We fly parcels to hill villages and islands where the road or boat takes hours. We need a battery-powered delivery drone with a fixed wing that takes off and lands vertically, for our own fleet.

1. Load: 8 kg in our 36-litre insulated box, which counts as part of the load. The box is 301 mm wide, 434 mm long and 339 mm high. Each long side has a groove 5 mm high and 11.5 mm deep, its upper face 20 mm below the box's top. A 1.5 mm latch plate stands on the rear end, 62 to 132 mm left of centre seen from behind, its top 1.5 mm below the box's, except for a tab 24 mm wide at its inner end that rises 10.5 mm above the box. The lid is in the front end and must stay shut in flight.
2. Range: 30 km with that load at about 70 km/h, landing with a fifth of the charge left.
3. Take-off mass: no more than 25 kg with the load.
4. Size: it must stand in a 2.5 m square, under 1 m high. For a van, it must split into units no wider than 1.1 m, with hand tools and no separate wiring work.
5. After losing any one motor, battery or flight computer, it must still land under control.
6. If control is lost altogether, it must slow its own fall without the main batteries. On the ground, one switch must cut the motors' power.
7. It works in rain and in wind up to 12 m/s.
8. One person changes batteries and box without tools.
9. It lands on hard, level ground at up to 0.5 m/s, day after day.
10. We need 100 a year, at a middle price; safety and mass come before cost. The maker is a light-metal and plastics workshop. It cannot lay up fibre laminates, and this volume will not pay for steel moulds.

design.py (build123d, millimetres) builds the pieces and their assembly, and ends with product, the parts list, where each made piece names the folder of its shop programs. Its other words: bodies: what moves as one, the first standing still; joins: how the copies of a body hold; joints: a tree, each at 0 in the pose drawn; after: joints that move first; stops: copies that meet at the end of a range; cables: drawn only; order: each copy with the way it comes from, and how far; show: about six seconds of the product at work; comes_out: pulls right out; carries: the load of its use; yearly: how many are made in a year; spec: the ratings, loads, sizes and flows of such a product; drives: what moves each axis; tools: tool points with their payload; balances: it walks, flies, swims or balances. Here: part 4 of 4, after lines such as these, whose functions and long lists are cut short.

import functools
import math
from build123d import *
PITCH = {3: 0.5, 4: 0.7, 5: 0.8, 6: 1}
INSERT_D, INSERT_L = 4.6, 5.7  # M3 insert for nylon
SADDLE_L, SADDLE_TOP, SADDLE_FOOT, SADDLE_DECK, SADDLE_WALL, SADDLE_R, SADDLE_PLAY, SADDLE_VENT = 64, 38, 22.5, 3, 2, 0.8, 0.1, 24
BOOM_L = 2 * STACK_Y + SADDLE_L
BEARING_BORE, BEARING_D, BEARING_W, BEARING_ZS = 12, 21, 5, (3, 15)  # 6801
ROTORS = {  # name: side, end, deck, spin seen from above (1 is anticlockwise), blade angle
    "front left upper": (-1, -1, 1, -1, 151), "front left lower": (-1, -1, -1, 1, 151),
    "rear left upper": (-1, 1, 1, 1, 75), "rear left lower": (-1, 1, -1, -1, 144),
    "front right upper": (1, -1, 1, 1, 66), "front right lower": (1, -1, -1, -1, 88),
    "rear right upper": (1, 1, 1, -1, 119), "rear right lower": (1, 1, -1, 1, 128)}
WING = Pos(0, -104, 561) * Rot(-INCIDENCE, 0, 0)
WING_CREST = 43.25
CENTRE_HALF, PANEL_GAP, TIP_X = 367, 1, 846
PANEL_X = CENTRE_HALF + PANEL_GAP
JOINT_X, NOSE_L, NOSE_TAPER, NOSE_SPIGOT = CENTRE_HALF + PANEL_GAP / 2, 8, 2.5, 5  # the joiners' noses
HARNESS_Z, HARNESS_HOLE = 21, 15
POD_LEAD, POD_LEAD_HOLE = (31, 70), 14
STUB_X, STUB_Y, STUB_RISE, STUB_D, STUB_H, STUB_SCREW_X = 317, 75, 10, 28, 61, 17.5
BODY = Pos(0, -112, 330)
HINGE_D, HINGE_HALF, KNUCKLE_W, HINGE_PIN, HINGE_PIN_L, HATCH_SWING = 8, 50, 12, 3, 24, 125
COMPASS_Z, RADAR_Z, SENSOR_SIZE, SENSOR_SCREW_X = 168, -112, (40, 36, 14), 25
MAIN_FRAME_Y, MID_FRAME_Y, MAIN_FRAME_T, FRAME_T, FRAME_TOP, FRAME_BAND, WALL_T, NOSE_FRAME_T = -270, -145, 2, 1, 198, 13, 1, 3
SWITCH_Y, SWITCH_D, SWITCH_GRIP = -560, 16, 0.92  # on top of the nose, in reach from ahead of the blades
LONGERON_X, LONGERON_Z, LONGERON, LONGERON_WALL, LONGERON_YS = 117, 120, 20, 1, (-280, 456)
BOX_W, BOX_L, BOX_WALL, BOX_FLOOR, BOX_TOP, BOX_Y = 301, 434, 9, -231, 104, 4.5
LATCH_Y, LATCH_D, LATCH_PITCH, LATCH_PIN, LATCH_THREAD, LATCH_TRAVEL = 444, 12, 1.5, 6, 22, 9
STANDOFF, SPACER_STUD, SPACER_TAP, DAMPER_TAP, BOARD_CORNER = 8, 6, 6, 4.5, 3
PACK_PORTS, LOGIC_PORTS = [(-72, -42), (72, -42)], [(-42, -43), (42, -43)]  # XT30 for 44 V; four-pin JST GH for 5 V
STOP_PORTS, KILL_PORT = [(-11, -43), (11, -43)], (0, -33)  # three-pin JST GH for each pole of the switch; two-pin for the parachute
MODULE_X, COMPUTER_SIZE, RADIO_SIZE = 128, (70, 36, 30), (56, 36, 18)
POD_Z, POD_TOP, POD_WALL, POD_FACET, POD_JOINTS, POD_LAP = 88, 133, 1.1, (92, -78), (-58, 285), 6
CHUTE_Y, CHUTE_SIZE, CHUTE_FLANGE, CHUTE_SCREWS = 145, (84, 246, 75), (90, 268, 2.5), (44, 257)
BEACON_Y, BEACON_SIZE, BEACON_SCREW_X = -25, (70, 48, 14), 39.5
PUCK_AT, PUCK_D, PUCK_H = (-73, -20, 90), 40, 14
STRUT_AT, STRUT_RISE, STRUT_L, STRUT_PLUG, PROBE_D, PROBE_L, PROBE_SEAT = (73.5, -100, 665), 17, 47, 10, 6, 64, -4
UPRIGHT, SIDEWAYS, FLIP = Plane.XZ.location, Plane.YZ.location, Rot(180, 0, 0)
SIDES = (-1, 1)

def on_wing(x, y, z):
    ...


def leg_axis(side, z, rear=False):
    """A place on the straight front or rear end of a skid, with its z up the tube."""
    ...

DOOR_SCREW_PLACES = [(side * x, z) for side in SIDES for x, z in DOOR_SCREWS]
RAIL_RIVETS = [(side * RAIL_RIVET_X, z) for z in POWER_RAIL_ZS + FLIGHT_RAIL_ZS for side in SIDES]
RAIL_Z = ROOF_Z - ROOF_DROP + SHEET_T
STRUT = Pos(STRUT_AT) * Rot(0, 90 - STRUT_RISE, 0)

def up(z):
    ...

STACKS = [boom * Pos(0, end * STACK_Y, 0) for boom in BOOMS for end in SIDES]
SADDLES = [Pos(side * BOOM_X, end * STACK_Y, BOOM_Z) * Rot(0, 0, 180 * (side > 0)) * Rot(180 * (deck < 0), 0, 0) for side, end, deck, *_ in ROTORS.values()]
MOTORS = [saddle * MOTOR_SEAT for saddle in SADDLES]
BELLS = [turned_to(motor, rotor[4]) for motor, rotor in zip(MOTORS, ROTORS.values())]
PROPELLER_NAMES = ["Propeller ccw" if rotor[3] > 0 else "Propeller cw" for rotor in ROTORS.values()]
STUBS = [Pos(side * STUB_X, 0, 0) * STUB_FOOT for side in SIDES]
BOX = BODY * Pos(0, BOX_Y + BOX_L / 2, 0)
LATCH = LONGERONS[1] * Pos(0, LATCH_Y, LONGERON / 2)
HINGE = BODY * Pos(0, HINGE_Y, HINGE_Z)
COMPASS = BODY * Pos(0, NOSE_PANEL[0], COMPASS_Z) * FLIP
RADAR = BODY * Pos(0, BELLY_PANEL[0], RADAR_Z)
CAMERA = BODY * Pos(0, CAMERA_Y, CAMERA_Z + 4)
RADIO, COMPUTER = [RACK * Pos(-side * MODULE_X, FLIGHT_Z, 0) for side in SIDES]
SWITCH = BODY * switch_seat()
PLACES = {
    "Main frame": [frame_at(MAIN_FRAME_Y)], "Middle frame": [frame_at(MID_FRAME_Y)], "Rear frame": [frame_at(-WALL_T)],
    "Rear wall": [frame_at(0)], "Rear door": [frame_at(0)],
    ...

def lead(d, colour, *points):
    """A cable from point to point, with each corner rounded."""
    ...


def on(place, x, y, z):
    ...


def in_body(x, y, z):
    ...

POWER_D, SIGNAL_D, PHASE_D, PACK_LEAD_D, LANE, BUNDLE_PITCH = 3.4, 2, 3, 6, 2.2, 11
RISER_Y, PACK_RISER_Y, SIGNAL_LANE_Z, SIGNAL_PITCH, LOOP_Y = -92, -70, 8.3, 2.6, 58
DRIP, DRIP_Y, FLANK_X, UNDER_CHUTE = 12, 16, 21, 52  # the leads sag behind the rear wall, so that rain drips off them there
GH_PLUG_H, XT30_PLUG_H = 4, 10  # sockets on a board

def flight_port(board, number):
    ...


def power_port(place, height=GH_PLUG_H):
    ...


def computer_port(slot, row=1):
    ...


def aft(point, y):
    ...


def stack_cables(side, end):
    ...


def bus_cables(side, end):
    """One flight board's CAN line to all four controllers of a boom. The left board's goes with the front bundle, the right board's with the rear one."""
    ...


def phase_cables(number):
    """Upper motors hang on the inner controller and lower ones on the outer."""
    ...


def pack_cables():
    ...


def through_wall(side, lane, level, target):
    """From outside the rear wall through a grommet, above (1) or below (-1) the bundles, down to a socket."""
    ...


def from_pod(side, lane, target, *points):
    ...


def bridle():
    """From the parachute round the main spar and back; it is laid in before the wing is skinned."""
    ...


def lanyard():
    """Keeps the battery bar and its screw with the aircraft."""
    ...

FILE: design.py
def signal_cables():
    over = lambda side, lane, z, y=POD_LEAD[1]: on_wing(side * POD_LEAD[0] + lane * SIGNAL_PITCH, y, z)
    jumper = lambda a, b, y, colour="grey": lead(SIGNAL_D, colour, a, aft(a, y), aft(b, y), b)
    under_chute = lambda side, lane: (over(side, lane, UNDER_CHUTE, 8), over(side, lane, UNDER_CHUTE))
    cables = [
        *[from_pod(side, lane, target, over(side, lane, POD_TOP - CHUTE_SIZE[2])) for side, lane, target in ((-1, 1, flight_port(0, 5)), (1, 2, flight_port(1, 5)), (-1, -2, power_port(KILL_PORT)))],
        from_pod(-1, 0, on(RADIO, 18, 8, RADIO_SIZE[2]), on_wing(*PUCK_AT), on_wing(-50, *PUCK_AT[1:]), *under_chute(-1, 0)),
        from_pod(1, -1, computer_port(0), on_wing(0, BEACON_Y, POD_TOP), on_wing(0, BEACON_Y, 90), *under_chute(1, -1)),
        from_pod(1, 0, flight_port(1, 6), on(STRUT, 0, PROBE_SEAT, STRUT_L), on(STRUT, 0, 0, STRUT_L - 4), on(STRUT, 0, 0, -24), *under_chute(1, 0))]
    for side in SIDES:
        foot = on(STUBS[side > 0], 0, 0, 0)
        cables.append(from_pod(side, side, computer_port(side), foot, on_wing(side * STUB_X, STUB_Y, WING_CREST + 2), on_wing(side * STUB_X, STUB_Y, HARNESS_Z),
                               on_wing(side * (STUB_X - 40), 40, HARNESS_Z), on_wing(side * 90, 40, HARNESS_Z), over(side, side, HARNESS_Z + 14)))
    for sensor, height, x, target in ((COMPASS, SENSOR_SIZE[2], -30, flight_port(0, 6)), (RADAR, SENSOR_SIZE[2], 30, flight_port(1, 7)), (CAMERA, 16, 90, computer_port(3))):
        start, level = on(sensor, 0, 0, height), BODY.position.Z - 45
        cables.append(lead(SIGNAL_D, "grey", start, (0, start.Y, level), in_body(x, MAIN_FRAME_Y + 10, -45), in_body(x, -100, -45), aft(target, -100), target))
    wall, hub, beside = through_wall(1, 1, -1, flight_port(0, 7)), LONGERON_Z + LONGERON / 2 + 3, LONGERON_X - 25
    cables.append(lead(SIGNAL_D, "grey", in_body(LONGERON_X - 8, LATCH_Y, hub), in_body(beside, LATCH_Y, hub), in_body(beside, LATCH_Y - 30, LONGERON_Z),
                       in_body(beside, 70, LONGERON_Z), aft(wall[0], DRIP_Y), *wall))
    cables += [jumper(power_port(PACK_PORTS[0], XT30_PLUG_H), computer_port(4, -1), -94, "red"), jumper(power_port(PACK_PORTS[1], XT30_PLUG_H), on(RADIO, -18, -8, RADIO_SIZE[2]), -104, "red"),
               *[jumper(power_port(port), flight_port(board, 0), -110, "orange") for port, board in zip(LOGIC_PORTS, (1, 0))],
               *[lead(SIGNAL_D, "grey", on(SWITCH, 0, 3 * side, -33), on(SWITCH, 0, 3 * side, -50), in_body(-port[0], -440, -40), in_body(-port[0], -104, -40),
                      aft(power_port(port), -104), power_port(port)) for side, port in zip(SIDES, STOP_PORTS)],
               jumper(flight_port(0, 3), flight_port(1, 3), -113), jumper(flight_port(0, 4), computer_port(-3, -1), -88), jumper(flight_port(1, 4), computer_port(-4, -1), -102),
               jumper(on(RADIO, 18, -8, RADIO_SIZE[2]), computer_port(0, -1), -82)]
    return cables


# ======== The product
def every(name, *numbers):
    """Names of a piece's copies: all, or those with these numbers."""
    return [f"{name}-{k}" for k in numbers or range(1, len(PLACES[name]) + 1)]


def share(name, part, parts):
    """The copies that belong to one of several equal units."""
    count = len(PLACES[name]) // parts
    return every(name)[part * count:(part + 1) * count]


def place_of(copy):
    name, number = copy.rsplit("-", 1)
    return PLACES[name][int(number) - 1]


def along_wing(side, x0, x1, *names):
    """The copies that lie between two stations on one side, from the inside outward."""
    station = lambda copy: side * place_of(copy).position.X
    return sorted((copy for name in names for copy in every(name) if x0 < station(copy) < x1), key=station)


def outward(place, sign=1):
    return [round(v, 4) for v in Plane(place).z_dir * sign]


def spot(place):
    return [round(v, 3) for v in place.position]


def put(copies, way, travel):
    return [{"put": [copy], "from": list(way), "travel": travel} for copy in ([copies] if isinstance(copies, str) else copies)]


def fit(copies, travel=30, sign=1):
    """Each copy goes in along its own axis, and those with the same axis in one step."""
    steps = {}
    for copy in copies:
        steps.setdefault(tuple(outward(place_of(copy), sign)), []).append(copy)
    return [{"put": same, "from": list(way), "travel": travel} for way, same in steps.items()]


def group(name, first, *steps):
    return {"group": name, "steps": [{"put": [first]}, *[step for several in steps for step in several]]}


def bonded(base, *copies):
    return [[copy, base, "glue"] for copy in copies]


def thread(d, start, end, male=False, pitch=None):
    return {"male": male, "d": d, "pitch": pitch or PITCH[d], "from": list(start), "to": list(end)}


def made(name, material, finish, **more):
    return {name: {"folder": name.lower().replace(" ", "_"), "material": material, "finish": finish, **more}}


def unit(what, material, finish, grams, **more):
    return {"bought": what, "material": material, "finish": finish, "grams": grams, **more}


RIGHT, LEFT, AFT, FORE, ABOVE, BELOW = (1, 0, 0), (-1, 0, 0), (0, 1, 0), (0, -1, 0), (0, 0, 1), (0, 0, -1)
WING_UP, WING_DOWN, WING_AFT, WING_FORE = outward(WING), outward(WING, -1), outward(WING * UPRIGHT, -1), outward(WING * UPRIGHT)
PROPELLER_COPIES = [f"{name}-{PROPELLER_NAMES[:k + 1].count(name)}" for k, name in enumerate(PROPELLER_NAMES)]
HANDS = ("Left", "Right")
RIBS = ("Hard rib", "Light rib", "Guide rib", "Root rib")
CENTRE_RIBS, PANEL_RIBS = [[along_wing(side, *span, *RIBS) for side in SIDES] for span in ((1, JOINT_X), (JOINT_X, TIP_X))]
CENTRE_WEBS, PANEL_WEBS = [[along_wing(side, *span, "Root web")[0] for side in SIDES] for span in ((1, JOINT_X), (JOINT_X, TIP_X))]
RAILS = every("Power rail") + every("Flight rail")
RACK_NUTS, DOOR_NUTS = every("Clinch nut")[:-len(DOOR_SCREW_PLACES)], every("Clinch nut")[-len(DOOR_SCREW_PLACES):]


def motor_steps(k):
    """Each bearing is pressed on the shaft by its inner ring, while its outer ring is free."""
    n, out, back = k + 1, outward(MOTORS[k]), outward(MOTORS[k], -1)
    lower, upper = [[{"put": list(rings), "from": back, "travel": 25}] for rings in zip(share("Bearing outer ring", k, 8), share("Bearing inner ring", k, 8))]
    return [group(f"bell {n}", f"Motor bell-{n}", put(f"Motor shaft-{n}", out, 35), upper, put(f"Bearing spacer-{n}", back, 20), put(f"Magnet ring-{n}", back, 10)),
            group(f"motor {n}", f"Motor base-{n}", put(f"Stator-{n}", out, 20), put(f"@bell {n}", out, 35), lower, put(f"Circlip-{n}", back, 10),
                  put(f"Motor saddle-{n}", back, 10), fit(share("Motor screw", k, 8)))]


def boom_steps(k):
    clamps, plates = share("Boom clamp", k, 2), share("Pylon plate", k, 2)
    threaded = put(share("Pylon clamp", k, 2), AFT, BOOM_L / 2 + 10) + put(clamps[:2], FORE, SADDLE_L + 10) + put(clamps[2:], AFT, SADDLE_L + 10)
    pinch = share("Pinch screw", k, 2) + share("Pylon pinch screw", k, 2)
    motors = [step for n in range(4 * k, 4 * k + 4) for step in put(f"@motor {n + 1}", outward(SADDLES[n]), 20)]
    fairing = put("Pylon fairing-1", FORE, 25) + fit(every("Fairing screw")) if k == 0 else []
    return group(f"boom {k + 1}", f"Boom-{k + 1}", threaded, fit(pinch), fit(share("Boom grommet", k, 2) + share("Boom bush", k, 2), 15),
                 motors, fit(share("Saddle screw", k, 2)), fit(share("Speed controller", k, 2)),
                 fit(share("Controller screw", k, 2)), put(plates[0], LEFT, 10), put(plates[1], RIGHT, 10), fit(share("Plate screw", k, 2)), fairing)


def panel_steps(k):
    """Spars and ribs are bonded in a jig and the harness is laid in. The skin goes on sprung open at its trailing edge, and is then pressed down on the glue."""
    n, out, back, span = k + 1, (LEFT, RIGHT)[k], (RIGHT, LEFT)[k], TIP_X - PANEL_X
    return group(f"panel {n}", f"Panel main spar-{n}", put([*PANEL_RIBS[k], f"Panel rear spar-{n}"], out, span), put([PANEL_WEBS[k], f"Wing plug-{n}"], back, 20),
                 fit(along_wing(SIDES[k], JOINT_X, TIP_X, "Strap insert")), put(f"{HANDS[k]} skin-1", out, span), fit(share("Guide screw", k, 2)),
                 put(f"{HANDS[k]} tip-1", out, 20), put(f"Pylon trim-{n}", WING_DOWN, 10), put(share("Pylon lug washer", k, 2) + share("Pylon lug", k, 2), WING_DOWN, 10),
                 fit(share("Pylon lug screw", k, 2)))


def centre_steps(k):
    n, out = k + 1, (LEFT, RIGHT)[k]
    return [*put([CENTRE_WEBS[k], f"Wing socket-{n}"], out, 20), *put([f"Main joiner-{n}", f"Rear joiner-{n}", f"Main nose-{n}", f"Rear nose-{n}"], out, 160),
            *fit(along_wing(SIDES[k], 0, JOINT_X, "Strap insert"))]


ORDER = [
    {"put": ["Main frame-1"]}, *put(every("Longeron"), AFT, 20),
    group("middle frame", "Middle frame-1", put(RAILS, AFT, 10), fit(RACK_NUTS, 5), fit(every("Rivet")[:len(RAIL_RIVETS)], 10)),
    group("rear frame", "Rear frame-1", fit(DOOR_NUTS, 5)), *put(["@middle frame", "@rear frame"], AFT, 620),
    group("rear wall", "Rear wall-1", fit(every("Grommet"), 40)), *put("@rear wall", AFT, 500),
    *put(every("Frame bracket"), ABOVE, 20), *fit(every("Rivet")[len(RAIL_RIVETS):] + every("Frame screw") + every("Frame nut"), 10),
    group("tray", "Battery tray-1", put("Battery post-1", ABOVE, 10), fit(every("Post washer")), fit(every("Post screw"))),
    *fit(every("Short sleeve"), 25), *put("@tray", ABOVE, 180), *fit(every("Tray screw"), 35), *fit(every("Tray nut"), 12),
    *put(every("Skid socket"), AFT, 20), *put(["Nose frame-1", *every("Nut plate")], FORE, 20), *put("Seam strip-1", LEFT, 20), *put("Seam strip-2", RIGHT, 20),
    *put("Latch block-1", AFT, 30), {"put": ["Latch body-1", "Latch pin-1"], "from": list(ABOVE), "travel": 35},
    group("cross tube", "Cross tube-1", put("Tube plug-1", LEFT, 40), put("Tube plug-2", RIGHT, 40), fit(every("Long sleeve"))),
    *put("Cargo roof-1", BELOW, 40), *put("@cross tube", ABOVE, 20), *fit(every("Roof bolt") + every("Cross tube bolt"), 60), *fit(every("Roof nut"), 12),

    *put(every("Cradle plate", 1, 3), LEFT, 10), *put(every("Cradle plate", 2, 4), RIGHT, 10), *fit(every("Cradle bolt") + every("Cradle nut")),
    group("belly panel", "Belly panel-1", put("Radar-1", ABOVE, 10), fit(every("Sensor screw", 3, 4))),
    group("lower shell", "Lower shell-1", put(["@belly panel", "Camera seat-1", "Camera-1"], ABOVE, 40), fit(every("Sensor screw", 5, 6)),
          put("Left cleat-1", RIGHT, 20), put("Right cleat-1", LEFT, 20), fit(every("Cleat screw"))),
    *put("@lower shell", BELOW, 200),
    *[step for hand, side in zip(HANDS, SIDES) for step in put(f"{hand} skid-1", outward(leg_axis(side, 0), -1), 180)],
    *fit(every("Socket bolt") + every("Heel bolt"), 35), *fit(every("Heel nut"), 12), *fit(every("Skid cap"), 15),
    group("nose panel", "Nose panel-1", put("Compass-1", BELOW, 10), fit(every("Sensor screw", 1, 2))),
    group("upper shell", "Upper shell-1", put("@nose panel", BELOW, 40), put("Hatch frame-1", (0, -1, -1.2), 50), put(["Hatch gasket-1", *every("Frame magnet")], ABOVE, 20),
          fit(every("Safety switch"), 40), fit(every("Switch nut"), 40)),
    *put("@upper shell", ABOVE, 270),
    group("power board", "Power board-1", fit(every("Outlet plug") + every("Inlet plug"))),
    group("carrier", "Flight carrier-1", fit(every("Flight board")), fit(every("Carrier screw"))),
    *fit(every("Standoff") + every("Damper"), 10), *put(["@power board", "@carrier", "Radio-1", "Computer-1"], AFT, 20), *fit(every("Board screw") + every("Damper screw"), 10),
    group("door", "Rear door-1", fit(every("Vent hood"))), *put("@door", AFT, 10), *fit(every("Door screw"), 10),
    group("centre section", "Centre main spar-1", put(["Hard rib-1", *CENTRE_RIBS[0]], LEFT, CENTRE_HALF + 10), put(CENTRE_RIBS[1], RIGHT, CENTRE_HALF),
          put("Centre rear spar-1", RIGHT, 2 * CENTRE_HALF + 10), centre_steps(0), centre_steps(1), put("Centre skin-1", RIGHT, 2 * TIP_X),
          put(every("Centre trim") + every("Lead trim") + every("Root lug washer") + every("Root lug"), WING_DOWN, 10),
          fit(every("Root lug screw")), put(every("Stub base") + every("Stub aerial"), ABOVE, 20), fit(every("Stub screw"))),
    *put("@centre section", ABOVE, 40), *fit(every("Wing bolt"), 40), *fit(every("Wing nut"), 45),
    panel_steps(0), panel_steps(1), *put("@panel 1", LEFT, 170), *put("@panel 2", RIGHT, 170), *fit(every("Wing strap")), *fit(every("Lock screw")),
    *[step for k in range(8) for step in motor_steps(k)], boom_steps(0), boom_steps(1), *put(["@boom 1", "@boom 2"], BELOW, 40), *fit(every("Pylon screw")),
    group("pod", "Pod body-1", put("Pod nose-1", WING_FORE, 20), put("Pod tail-1", WING_AFT, 20), put("Fin-1", outward(WING * Rot(-20, 0, 0)), 40), fit(every("Fin screw")),
          fit(["Puck aerial-1", "Probe strut-1", "Pitot probe-1", "Beacon-1"]), fit(every("Beacon screw"))),
    *put("@pod", WING_UP, 40), *fit(["Pod front screw-1", "Pod screw-1"]), *fit(every("Parachute"), 85), *fit(every("Parachute screw")),
    *[step for k, copy in enumerate(PROPELLER_COPIES) for step in put(copy, outward(BELLS[k]), 15)], *fit(every("Hub plate")), *fit(every("Propeller screw")),
    *put(every("Battery"), ABOVE, 240),
    group("bar", "Battery bar-1", fit(every("Thumb screw")), put("Screw retainer-1", BELOW, 15)), *put("@bar", ABOVE, 70),
    group("hatch", "Hatch-1", put(every("Hatch magnet"), BELOW, 10)), *put("@hatch", ABOVE, 20), *fit(every("Hinge pin")),
    {"group": "box", "steps": [{"put": ["Cargo box-1", "Latch striker-1"]}, *put("Cargo lid-1", FORE, 20)]},
    {"put": ["@box"], "from": list(AFT), "travel": BOX_L + 30, "aside": {"Latch pin-1": [0, 0, LATCH_TRAVEL]}}]

JOINS = [
    *[join for frame in ("Main frame-1", "Middle frame-1", "Rear frame-1") for join in bonded(frame, *every("Longeron"), "Upper shell-1", "Lower shell-1")],
    *bonded("Middle frame-1", *RAILS), *[join for strip in every("Seam strip") for join in bonded(strip, "Upper shell-1", "Lower shell-1")],
    *[join for k, bracket in enumerate(every("Frame bracket")) for join in bonded(bracket, f"Longeron-{k % 2 + 1}", ("Main frame-1", "Middle frame-1", "Rear frame-1")[k // 2])],
    *bonded("Main frame-1", *every("Nut plate")), *bonded("Rear door-1", *every("Vent hood")), ["Screw retainer-1", "Thumb screw-1", "press"],
    *bonded("Rear frame-1", "Rear wall-1"), *bonded("Nose frame-1", "Main frame-1", "Upper shell-1", "Lower shell-1"),
    *bonded("Main frame-1", "Left cleat-1", "Right cleat-1"), *bonded("Lower shell-1", "Belly panel-1", "Camera seat-1"),
    *bonded("Upper shell-1", "Nose panel-1", "Hatch frame-1"), *bonded("Hatch frame-1", "Hatch gasket-1", *every("Frame magnet")), *bonded("Hatch-1", *every("Hatch magnet")),
    *[[pin, "Hatch frame-1", "press"] for pin in every("Hinge pin")], *bonded("Cargo roof-1", *every("Longeron")),
    *[[nut, min(RAILS, key=lambda bar: abs(spot(place_of(bar))[2] - spot(place_of(nut))[2])), "press"] for nut in RACK_NUTS],
    *[[nut, "Rear frame-1", "press"] for nut in DOOR_NUTS],
    *[[grommet, f"Boom-{k + 1}", "snap"] for k in range(2) for grommet in share("Boom grommet", k, 2)],
    *[join for k in range(2) for join in bonded(f"Boom-{k + 1}", *share("Boom bush", k, 2))],
    *[[cap, f"{hand} skid-1", "press"] for cap, hand in zip(every("Skid cap"), HANDS)], *[[grommet, "Rear wall-1", "snap"] for grommet in every("Grommet")],
    *[[plug, "Power board-1", "solder"] for plug in every("Outlet plug") + every("Inlet plug")], ["Cargo lid-1", "Cargo box-1", "press"],
    *[join for skin_copy, spars, ribs in (
        ("Centre skin-1", ("Centre main spar-1", "Centre rear spar-1"), ["Hard rib-1", *CENTRE_RIBS[0], *CENTRE_RIBS[1], *CENTRE_WEBS]),
        *[(f"{HANDS[k]} skin-1", (f"Panel main spar-{k + 1}", f"Panel rear spar-{k + 1}"), [*PANEL_RIBS[k], PANEL_WEBS[k]]) for k in range(2)])
      for base in (skin_copy, *spars) for join in bonded(base, *ribs)],
    *[join for k, (rib, web) in enumerate(zip(every("Root rib"), every("Root web"))) for join in bonded(rib, web, f"Strap insert-{(2, 1, 3, 4)[k]}")],
    *[join for k in range(2) for join in ([f"Wing socket-{k + 1}", CENTRE_WEBS[k], "glue"], [f"Wing plug-{k + 1}", PANEL_WEBS[k], "glue"],
                                          *[[f"{spar} nose-{k + 1}", f"{spar} joiner-{k + 1}", "glue"] for spar in ("Main", "Rear")])],
    *bonded("Centre main spar-1", *every("Main joiner")), *bonded("Centre rear spar-1", *every("Rear joiner")), *bonded("Centre skin-1", *every("Stub base")),
    *[[f"{hand} tip-1", f"{hand} skin-1", "glue"] for hand in HANDS],
    *bonded("Centre skin-1", *every("Centre trim"), *every("Lead trim")), *[[trim, f"{hand} skin-1", "glue"] for trim, hand in zip(every("Pylon trim"), HANDS)],
    *bonded("Pod body-1", "Pod nose-1", "Pod tail-1", "Puck aerial-1", "Probe strut-1"), *bonded("Probe strut-1", "Pitot probe-1"),
    *[[clamp, f"Boom-{k + 1}", "clamp"] for k in range(2) for clamp in share("Boom clamp", k, 2) + share("Pylon clamp", k, 2)],
    *[join for n in range(1, 9) for join in (
        [f"Stator-{n}", f"Motor base-{n}", "glue"], [f"Magnet ring-{n}", f"Motor bell-{n}", "glue"], [f"Motor shaft-{n}", f"Motor bell-{n}", "press"],
        [f"Circlip-{n}", f"Motor shaft-{n}", "snap"], *[[ring, f"Motor base-{n}", "glue"] for ring in share("Bearing outer ring", n - 1, 8)],
        *[[ring, f"Motor shaft-{n}", "press"] for ring in share("Bearing inner ring", n - 1, 8)])]]

WHITE, BLACK, ANODISED, BRIGHT = "white paint", "#17181a paint", "#17181a anodised", "polished aluminium"
AL_6061, AL_7075, AL_5052, AL_6063 = "aluminium 6061-T6", "aluminium 7075-T6", "aluminium 5052-H32", "aluminium 6063-T6"
MADE = {  # material and finish: pieces
    ("ABS", WHITE): ("Upper shell", "Lower shell", "Rear wall", "Rear door"),
    (AL_6061, WHITE): ("Centre skin", "Left skin", "Right skin"),
    ("ABS", "white plastic"): ("Nose frame", "Seam strip"),
    ("PA12", WHITE): ("Hatch", "Nose panel", "Belly panel", "Left tip", "Right tip", "Stub base", "Pod body", "Pod nose", "Pod tail", "Vent hood"),
    ("PA12", "white plastic"): ("Hatch frame", "Camera seat", "Left cleat", "Right cleat", "Root rib", "Guide rib", "Main nose", "Rear nose", "Flight carrier"),
    ("PA12", BLACK): ("Pylon fairing", "Probe strut", "Tube plug", "Boom bush"),
    ("PA12", "#1c5cb4 paint"): ("Fin",),
    ("plywood", "birch"): ("Light rib",),
    (AL_7075, "aluminium"): ("Main frame", "Battery bar", "Hard rib", "Centre main spar", "Panel main spar", "Main joiner", "Root web", "Wing strap"),
    (AL_7075, ANODISED): ("Pylon plate", "Cradle plate", "Hub plate"),
    (AL_5052, "aluminium"): ("Battery tray", "Cargo roof"),
    (AL_6063, "aluminium"): ("Power rail", "Flight rail", "Frame bracket"),
    (AL_6061, "aluminium"): ("Middle frame", "Rear frame", "Centre rear spar", "Panel rear spar", "Rear joiner", "Battery post", "Skid socket", "Nut plate", "Latch block",
                             "Bearing spacer"),
    (AL_6061, ANODISED): ("Boom clamp", "Pylon clamp", "Pylon lug", "Root lug"),
    (AL_6061, BLACK): ("Left skid", "Right skid"),
    (AL_6063, ANODISED): ("Motor saddle", "Longeron", "Cross tube"),
    (AL_7075, "#45464a paint"): ("Boom",),
    (AL_6061, BRIGHT): ("Motor base", "Motor bell"),
    ("stainless steel 420", "stainless steel"): ("Motor shaft",),
    ("FR4", "green plastic"): ("Power board", "Flight board")}
FASTENERS = {  # machine screws in tapped holes go in with medium thread locker; all through bolts have nylon-insert nuts
    "ISO4762 M3x12": ("Saddle screw", "Plate screw"), "ISO4762 M3x16": ("Pinch screw", "Pylon pinch screw", "Propeller screw"), "ISO4762 M3x25": ("Controller screw",),
    "ISO4762 M4x10": ("Motor screw", "Pylon screw", "Post screw"), "ISO4762 M4x30": ("Socket bolt", "Cradle bolt", "Roof bolt", "Tray screw"), "ISO4762 M4x35": ("Heel bolt",),
    "ISO4762 M4x55": ("Cross tube bolt",), "ISO4762 M5x16": ("Pod front screw",), "ISO4762 M5x20": ("Pylon lug screw", "Pod screw"), "ISO4762 M5x25": ("Root lug screw",), "ISO4762 M6x35": ("Wing bolt",),
    "ISO7380 M3x5": ("Damper screw",), "ISO7380 M3x6": ("Door screw", "Board screw", "Lock screw"), "ISO7380 M3x8": ("Frame screw",), "TAPPING 2.9x6.5": ("Guide screw",),
    "TAPPING 2.9x9.5": ("Cleat screw", "Sensor screw", "Stub screw", "Fairing screw", "Fin screw", "Parachute screw", "Beacon screw", "Carrier screw"),
    "ISO10511 M3": ("Frame nut",), "ISO10511 M4": ("Heel nut", "Tray nut", "Roof nut", "Cradle nut"), "ISO7040 M6": ("Wing nut",),
    "CLINCH M3": ("Clinch nut",), "ISO7089 M5": ("Root lug washer", "Pylon lug washer"),
    "MAGNET 10x3": ("Frame magnet", "Hatch magnet"), "BEARING 6801": ("Bearing inner ring", "Bearing outer ring")}
SPACER_THREADS, DAMPER_THREADS = [[thread(3, (0, 0, 0), (0, 0, -SPACER_STUD), male=True), thread(3, (0, 0, STANDOFF), (0, 0, STANDOFF - tap))] for tap in (SPACER_TAP, DAMPER_TAP)]
PLUNGER = "index plunger M12x1.5, pin 6, travel 9, with rest position and position sensor 5 V"
WING_CONNECTOR = "of a blind-mate wing connector, eight contacts 40 A and six for signals, 100 V"
EDGE_TRIM = "silicone U edge trim 3.5 x 2.2, for sheet to 0.6 mm"
PARCEL_BOX = "EPP parcel box, 36 litres, with latch striker"
MOTOR_KIT = "frameless outrunner motor 88 x 10, 36 slots, 42 poles, 100 rpm/V, 48 V 1400 W, 2 N m"
ROTOR_SPEED = 3600 * 6  # degrees a second
STACK_THRUST = 150  # newtons, both rotors at full speed: 2.2 times a quarter of the loaded weight
ROTOR_TURNS = {name: 1440 for name in ROTORS}

product = {
    "name": "Lifting-wing delivery drone with four coaxial rotor pairs",
    "yearly": 100,
    "balances": True,
    "pieces": {
        **{key: value for (material, finish), names in MADE.items() for name in names for key, value in made(name, material, finish).items()},
        **{name: {"bought": size, **({"finish": "blackened steel"} if "screw" in name or "bolt" in name else {})} for size, names in FASTENERS.items() for name in names},
        "Stator": unit(MOTOR_KIT, "laminated silicon steel, wound", "copper", 150), "Magnet ring": unit(MOTOR_KIT, "steel ring with neodymium magnets", "nickel", 75),
        "Circlip": unit("shaft circlip DIN 471 12 x 1, groove 11.5 x 1.1", "spring steel", "blackened spring steel", 0.5),
        **{f"Propeller {hand}": unit(f"carbon propeller 29 x 9.5 inch, {hand}", "carbon fibre", "#77787c plastic", 90) for hand in ("ccw", "cw")},
        "Speed controller": unit("sealed speed controller 80 V 60 A with two isolated CAN ports", "aluminium", BLACK, 55),
        "Battery": unit("lithium battery pack 12S 44.4 V 17 Ah 170 A, with protection board, thermistor, fuse, ideal-diode output, CAN and switch", "ABS", "dark grey plastic", 3100),
        "Thumb screw": unit("knurled thumb screw M4 x 12, with collar and locking patch, head 16 x 9.5", "stainless steel", "stainless steel", 8.7, threads=[thread(4, (0, 0, 0), (0, 0, -12), male=True)]),
        "Screw retainer": unit("nylon retaining washer for M4 captive screws, 7 x 0.8", "PA6", "white plastic", 0.05),
        "Rivet": unit("ISO 15977 blind rivet 3.2 x 6, aluminium with steel mandrel, for 1.5 to 3.5 mm", "aluminium", "aluminium", 0.34, set=True),
        "Strap insert": unit("brass threaded insert M3, 4.6 x 5.7", "brass", "brass", 0.45, threads=[thread(3, (0, 0, 0), (0, 0, INSERT_L))]),
        "Wing socket": unit(f"socket {WING_CONNECTOR}", "brass and PA6", "black plastic", 15), "Wing plug": unit(f"plug {WING_CONNECTOR}", "brass and PA6", "black plastic", 15),
        "Standoff": unit("brass board standoff M3 x 8 with a 6 mm stud", "brass", "brass", 1.8, threads=SPACER_THREADS),
        "Short sleeve": unit("aluminium crush sleeve 7 x 19, bore 4.3", "aluminium", "aluminium", 1.2),
        "Long sleeve": unit("aluminium crush sleeve 7 x 24, bore 4.3", "aluminium", "aluminium", 1.6),
        "Damper": unit("silicone gel mount 7 x 8 M3, stud 6 mm and tapped hole, 0.1 N/mm in shear and 0.3 along its axis", "steel and silicone", "grey rubber", 1.2, threads=DAMPER_THREADS),
        "Outlet plug": unit("XT60 board socket with its plug, 60 A", "brass and PA6", "#f0c419 plastic", 7),
        "Inlet plug": unit("QS8 board socket with its plug, 110 A lasting, 300 A at peak", "copper and PA6", "black plastic", 30),
        "Computer": unit("mission computer with dual RTK receiver, 18 to 75 V 15 W", "aluminium", BLACK, 95),
        "Radio": unit("4G and data link radio, 18 to 75 V 8 W", "aluminium", BLACK, 45),
        "Compass": unit("CAN compass module 5 V 0.2 W", "ABS", "black plastic", 15),
        "Radar": unit("24 GHz radar altimeter, serial, 5 V 0.6 W", "ABS", "black plastic", 25),
        "Camera": unit("landing camera with lens, USB 5 V 1 W", "aluminium", BLACK, 30),
        "Stub aerial": unit("helical RTK aerial with flange, 28 x 61", "ABS", "black plastic", 38),
        "Puck aerial": unit("adhesive puck aerial 40 x 14, 4G and data link", "ABS", "white plastic", 16),
        "Pitot probe": unit("pitot probe 6 x 64 with its pressure sensor, 5 V", "aluminium", BLACK, 8),
        "Beacon": unit("remote ID beacon with strobe and CAN, 5 V 0.6 W", "PC", "#e4e4e6 plastic", 40),
        "Parachute": unit("rescue parachute for 30 kg, 1.5 litres, with ejector, bridle, its own cell and fall sensor, two CAN ports and a motor-stop contact", "nylon", "white plastic", 600),
        "Safety switch": unit("sealed stop switch 16 mm, latching, two changeover poles, 3 A", "stainless steel 304", "stainless steel", 16, threads=[thread(SWITCH_D, (0, 0, 0), (0, 0, -15), male=True, pitch=1)]),
        "Switch nut": unit("switch nut M16 x 1, 18 across flats", "nickel brass", "nickel", 2.4, threads=[thread(SWITCH_D, (0, 0, 0), (0, 0, 3), pitch=1)]),
        "Grommet": unit("rubber grommet for a 30 mm hole, 30 x 24, 1 mm panel", "rubber", "black rubber", 4, flexible=True),
        "Boom grommet": unit("rubber grommet for a 14 mm hole, 14 x 11, 1 mm panel", "rubber", "black rubber", 0.9, flexible=True),
        **{name: unit(f"{EDGE_TRIM}, cut to {length} mm", "silicone rubber", "black rubber", grams, flexible=True)
           for name, length, grams in (("Centre trim", 146, 1.1), ("Pylon trim", 118, 0.9), ("Lead trim", 50, 0.4))},
        "Hinge pin": unit("grooved pin ISO 8741 3 x 24, grooved over half its length", "stainless steel", "stainless steel", 1.3),
        "Post washer": unit("large or penny washer ISO7093 M4, 12 x 1, zinc steel", "zinc steel", "zinc steel", 0.8),
        "Skid cap": unit("ribbed tube insert for 16 x 1 tube", "HDPE", "black plastic", 1.5),
        "Hatch gasket": unit("self-adhesive soft foam sealing tape 3 x 2.4, 6 kPa", "foam", "black rubber", 1),
        "Latch body": unit(PLUNGER, "zinc steel", "zinc steel", 19, threads=[thread(LATCH_D, (0, 0, -1), (0, 0, -LATCH_THREAD), male=True, pitch=LATCH_PITCH)]),
        "Latch pin": unit(PLUNGER, "steel pin, blackened, with a pa6 knob", "black", 14),
        "Cargo box": unit(PARCEL_BOX, "expanded polypropylene", "white plastic", 400, prop=True),  # the operator's container, part of the load
        "Latch striker": unit(PARCEL_BOX, "aluminium", "aluminium", 21, prop=True),
        "Cargo lid": unit("lid of the EPP parcel box", "expanded polypropylene", "white plastic", 50, prop=True)},
    "bodies": {
        "airframe": ["Main frame-1"],
        **{name: [PROPELLER_COPIES[k], *[copy for piece in ("Motor bell", "Motor shaft", "Magnet ring", "Circlip", "Bearing inner ring", "Bearing spacer", "Hub plate", "Propeller screw")
                                         for copy in share(piece, k, 8)]] for k, name in enumerate(ROTORS)},
        "hatch": ["Hatch-1", *every("Hatch magnet")], "latch": ["Latch pin-1"], "cargo box": ["Cargo box-1", "Cargo lid-1", "Latch striker-1"]},
    "joins": JOINS,
    "joints": [
        *[{"name": name, "type": "hinge", "on": "airframe", "moves": name, "at": spot(motor * up(sum(BEARING_ZS) / 2)), "axis": outward(motor, rotor[2] * rotor[3])}
          for (name, rotor), motor in zip(ROTORS.items(), MOTORS)],
        # Two pairs of magnets hold the hatch shut with 19 N beyond its gasket; open, it leans past centre on the pod's nose.
        {"name": "hatch", "type": "hinge", "on": "airframe", "moves": "hatch", "at": spot(HINGE), "axis": list(LEFT), "range": [0, HATCH_SWING]},
        {"name": "latch", "type": "slide", "on": "airframe", "moves": "latch", "at": spot(LATCH), "axis": list(ABOVE), "range": [0, LATCH_TRAVEL]},
        {"name": "cargo box", "type": "slide", "on": "airframe", "moves": "cargo box", "at": spot(BOX * up(RAIL_Z)), "axis": list(AFT), "range": [0, BOX_L + 20],
         "after": {"latch": LATCH_TRAVEL}, "comes_out": True}],
    "stops": [{"joint": "hatch", "at": 0, "between": ["Hatch-1", "Hatch frame-1"]}, {"joint": "hatch", "at": HATCH_SWING, "between": ["Hatch-1", "Pod nose-1"]},
              {"joint": "cargo box", "at": 0, "between": ["Cargo box-1", "Cargo roof-1"]}],
    "drives": [{"joint": name, "by": [f"Stator-{k + 1}", f"Magnet ring-{k + 1}"], "rated": 2, "peak": 3.2, "speed": ROTOR_SPEED} for k, name in enumerate(ROTORS)],
    "tools": [{"on": "Cargo box-1", "at": spot(BOX * up(BOX_FLOOR / 2)), "payload_kg": 8}],
    "carries": [{"on": ["Cargo box-1"], "newtons": 80}],
    # Rails: 44.4 V from two packs, each behind its own fuse and ideal diode, on 10 mm2 leads and a QS8 inlet: 76 A in hover with full load, 250 A for seconds.
    #   Eight XT60 outlets, each with a 40 A fuse and a MOSFET, 31 A at peak on 2.5 mm2: one speed controller each, which feeds its stator by three 1.5 mm2 wires and needs no encoder.
    #   Two XT30 sockets, 44.4 V 0.4 A: the computer and the radio. Two 5 V converters, 0.5 A: one flight board each, with its sensors. Each of these four has its own fuse.
    # Stop: the switch grounds the gates of all eight MOSFETs, with no processor between. Its two poles have a supply and a lead each, so that one broken lead stops nothing in flight.
    #   The parachute has its own cell and fall sensor, and a lead to each flight board; by a third it grounds the same gates before it fires.
    # Signals: each flight board has its own CAN bus to all eight controllers, ended in the last one on each boom, and flies the aircraft alone; each has lines to its twin and to the computer.
    #   Left board: compass and the latch's sensor. Right board: pitot probe and radar. Computer: both packs' CAN, both stub aerials, camera, beacon and radio. Radio: the puck.
    # The harness parts at the wing joints, and ends in bullet plugs at the controllers. It is tied at each frame and sealed into the rear wall's grommets with silicone;
    #   bullet plugs, ties and sealant are left out
    "cables": [*pack_cables(), *[cable for side in SIDES for end in SIDES for cable in stack_cables(side, end) + bus_cables(side, end)],
               *[cable for k in range(8) for cable in phase_cables(k)], *signal_cables(), bridle(), lanyard()],
    "order": ORDER,
    "show": [{"move": {"hatch": HATCH_SWING, "latch": LATCH_TRAVEL}, "seconds": 0.8}, {"move": {"cargo box": 300}, "seconds": 0.8},
             {"move": {"cargo box": 0, "hatch": 0}, "seconds": 0.9}, {"move": {"latch": 0}, "seconds": 0.3}, {"move": ROTOR_TURNS, "seconds": 3.5, "steady": True}],
    "spec": {"grams": 17000, "volts": 44.4,  # 25 kg at take-off less 8 kg of load
             "loads": [{"on": boom, "newtons": STACK_THRUST, "way": list(ABOVE), "at": spot(STACKS[2 * k])} for k, boom in enumerate(every("Boom"))]},
}
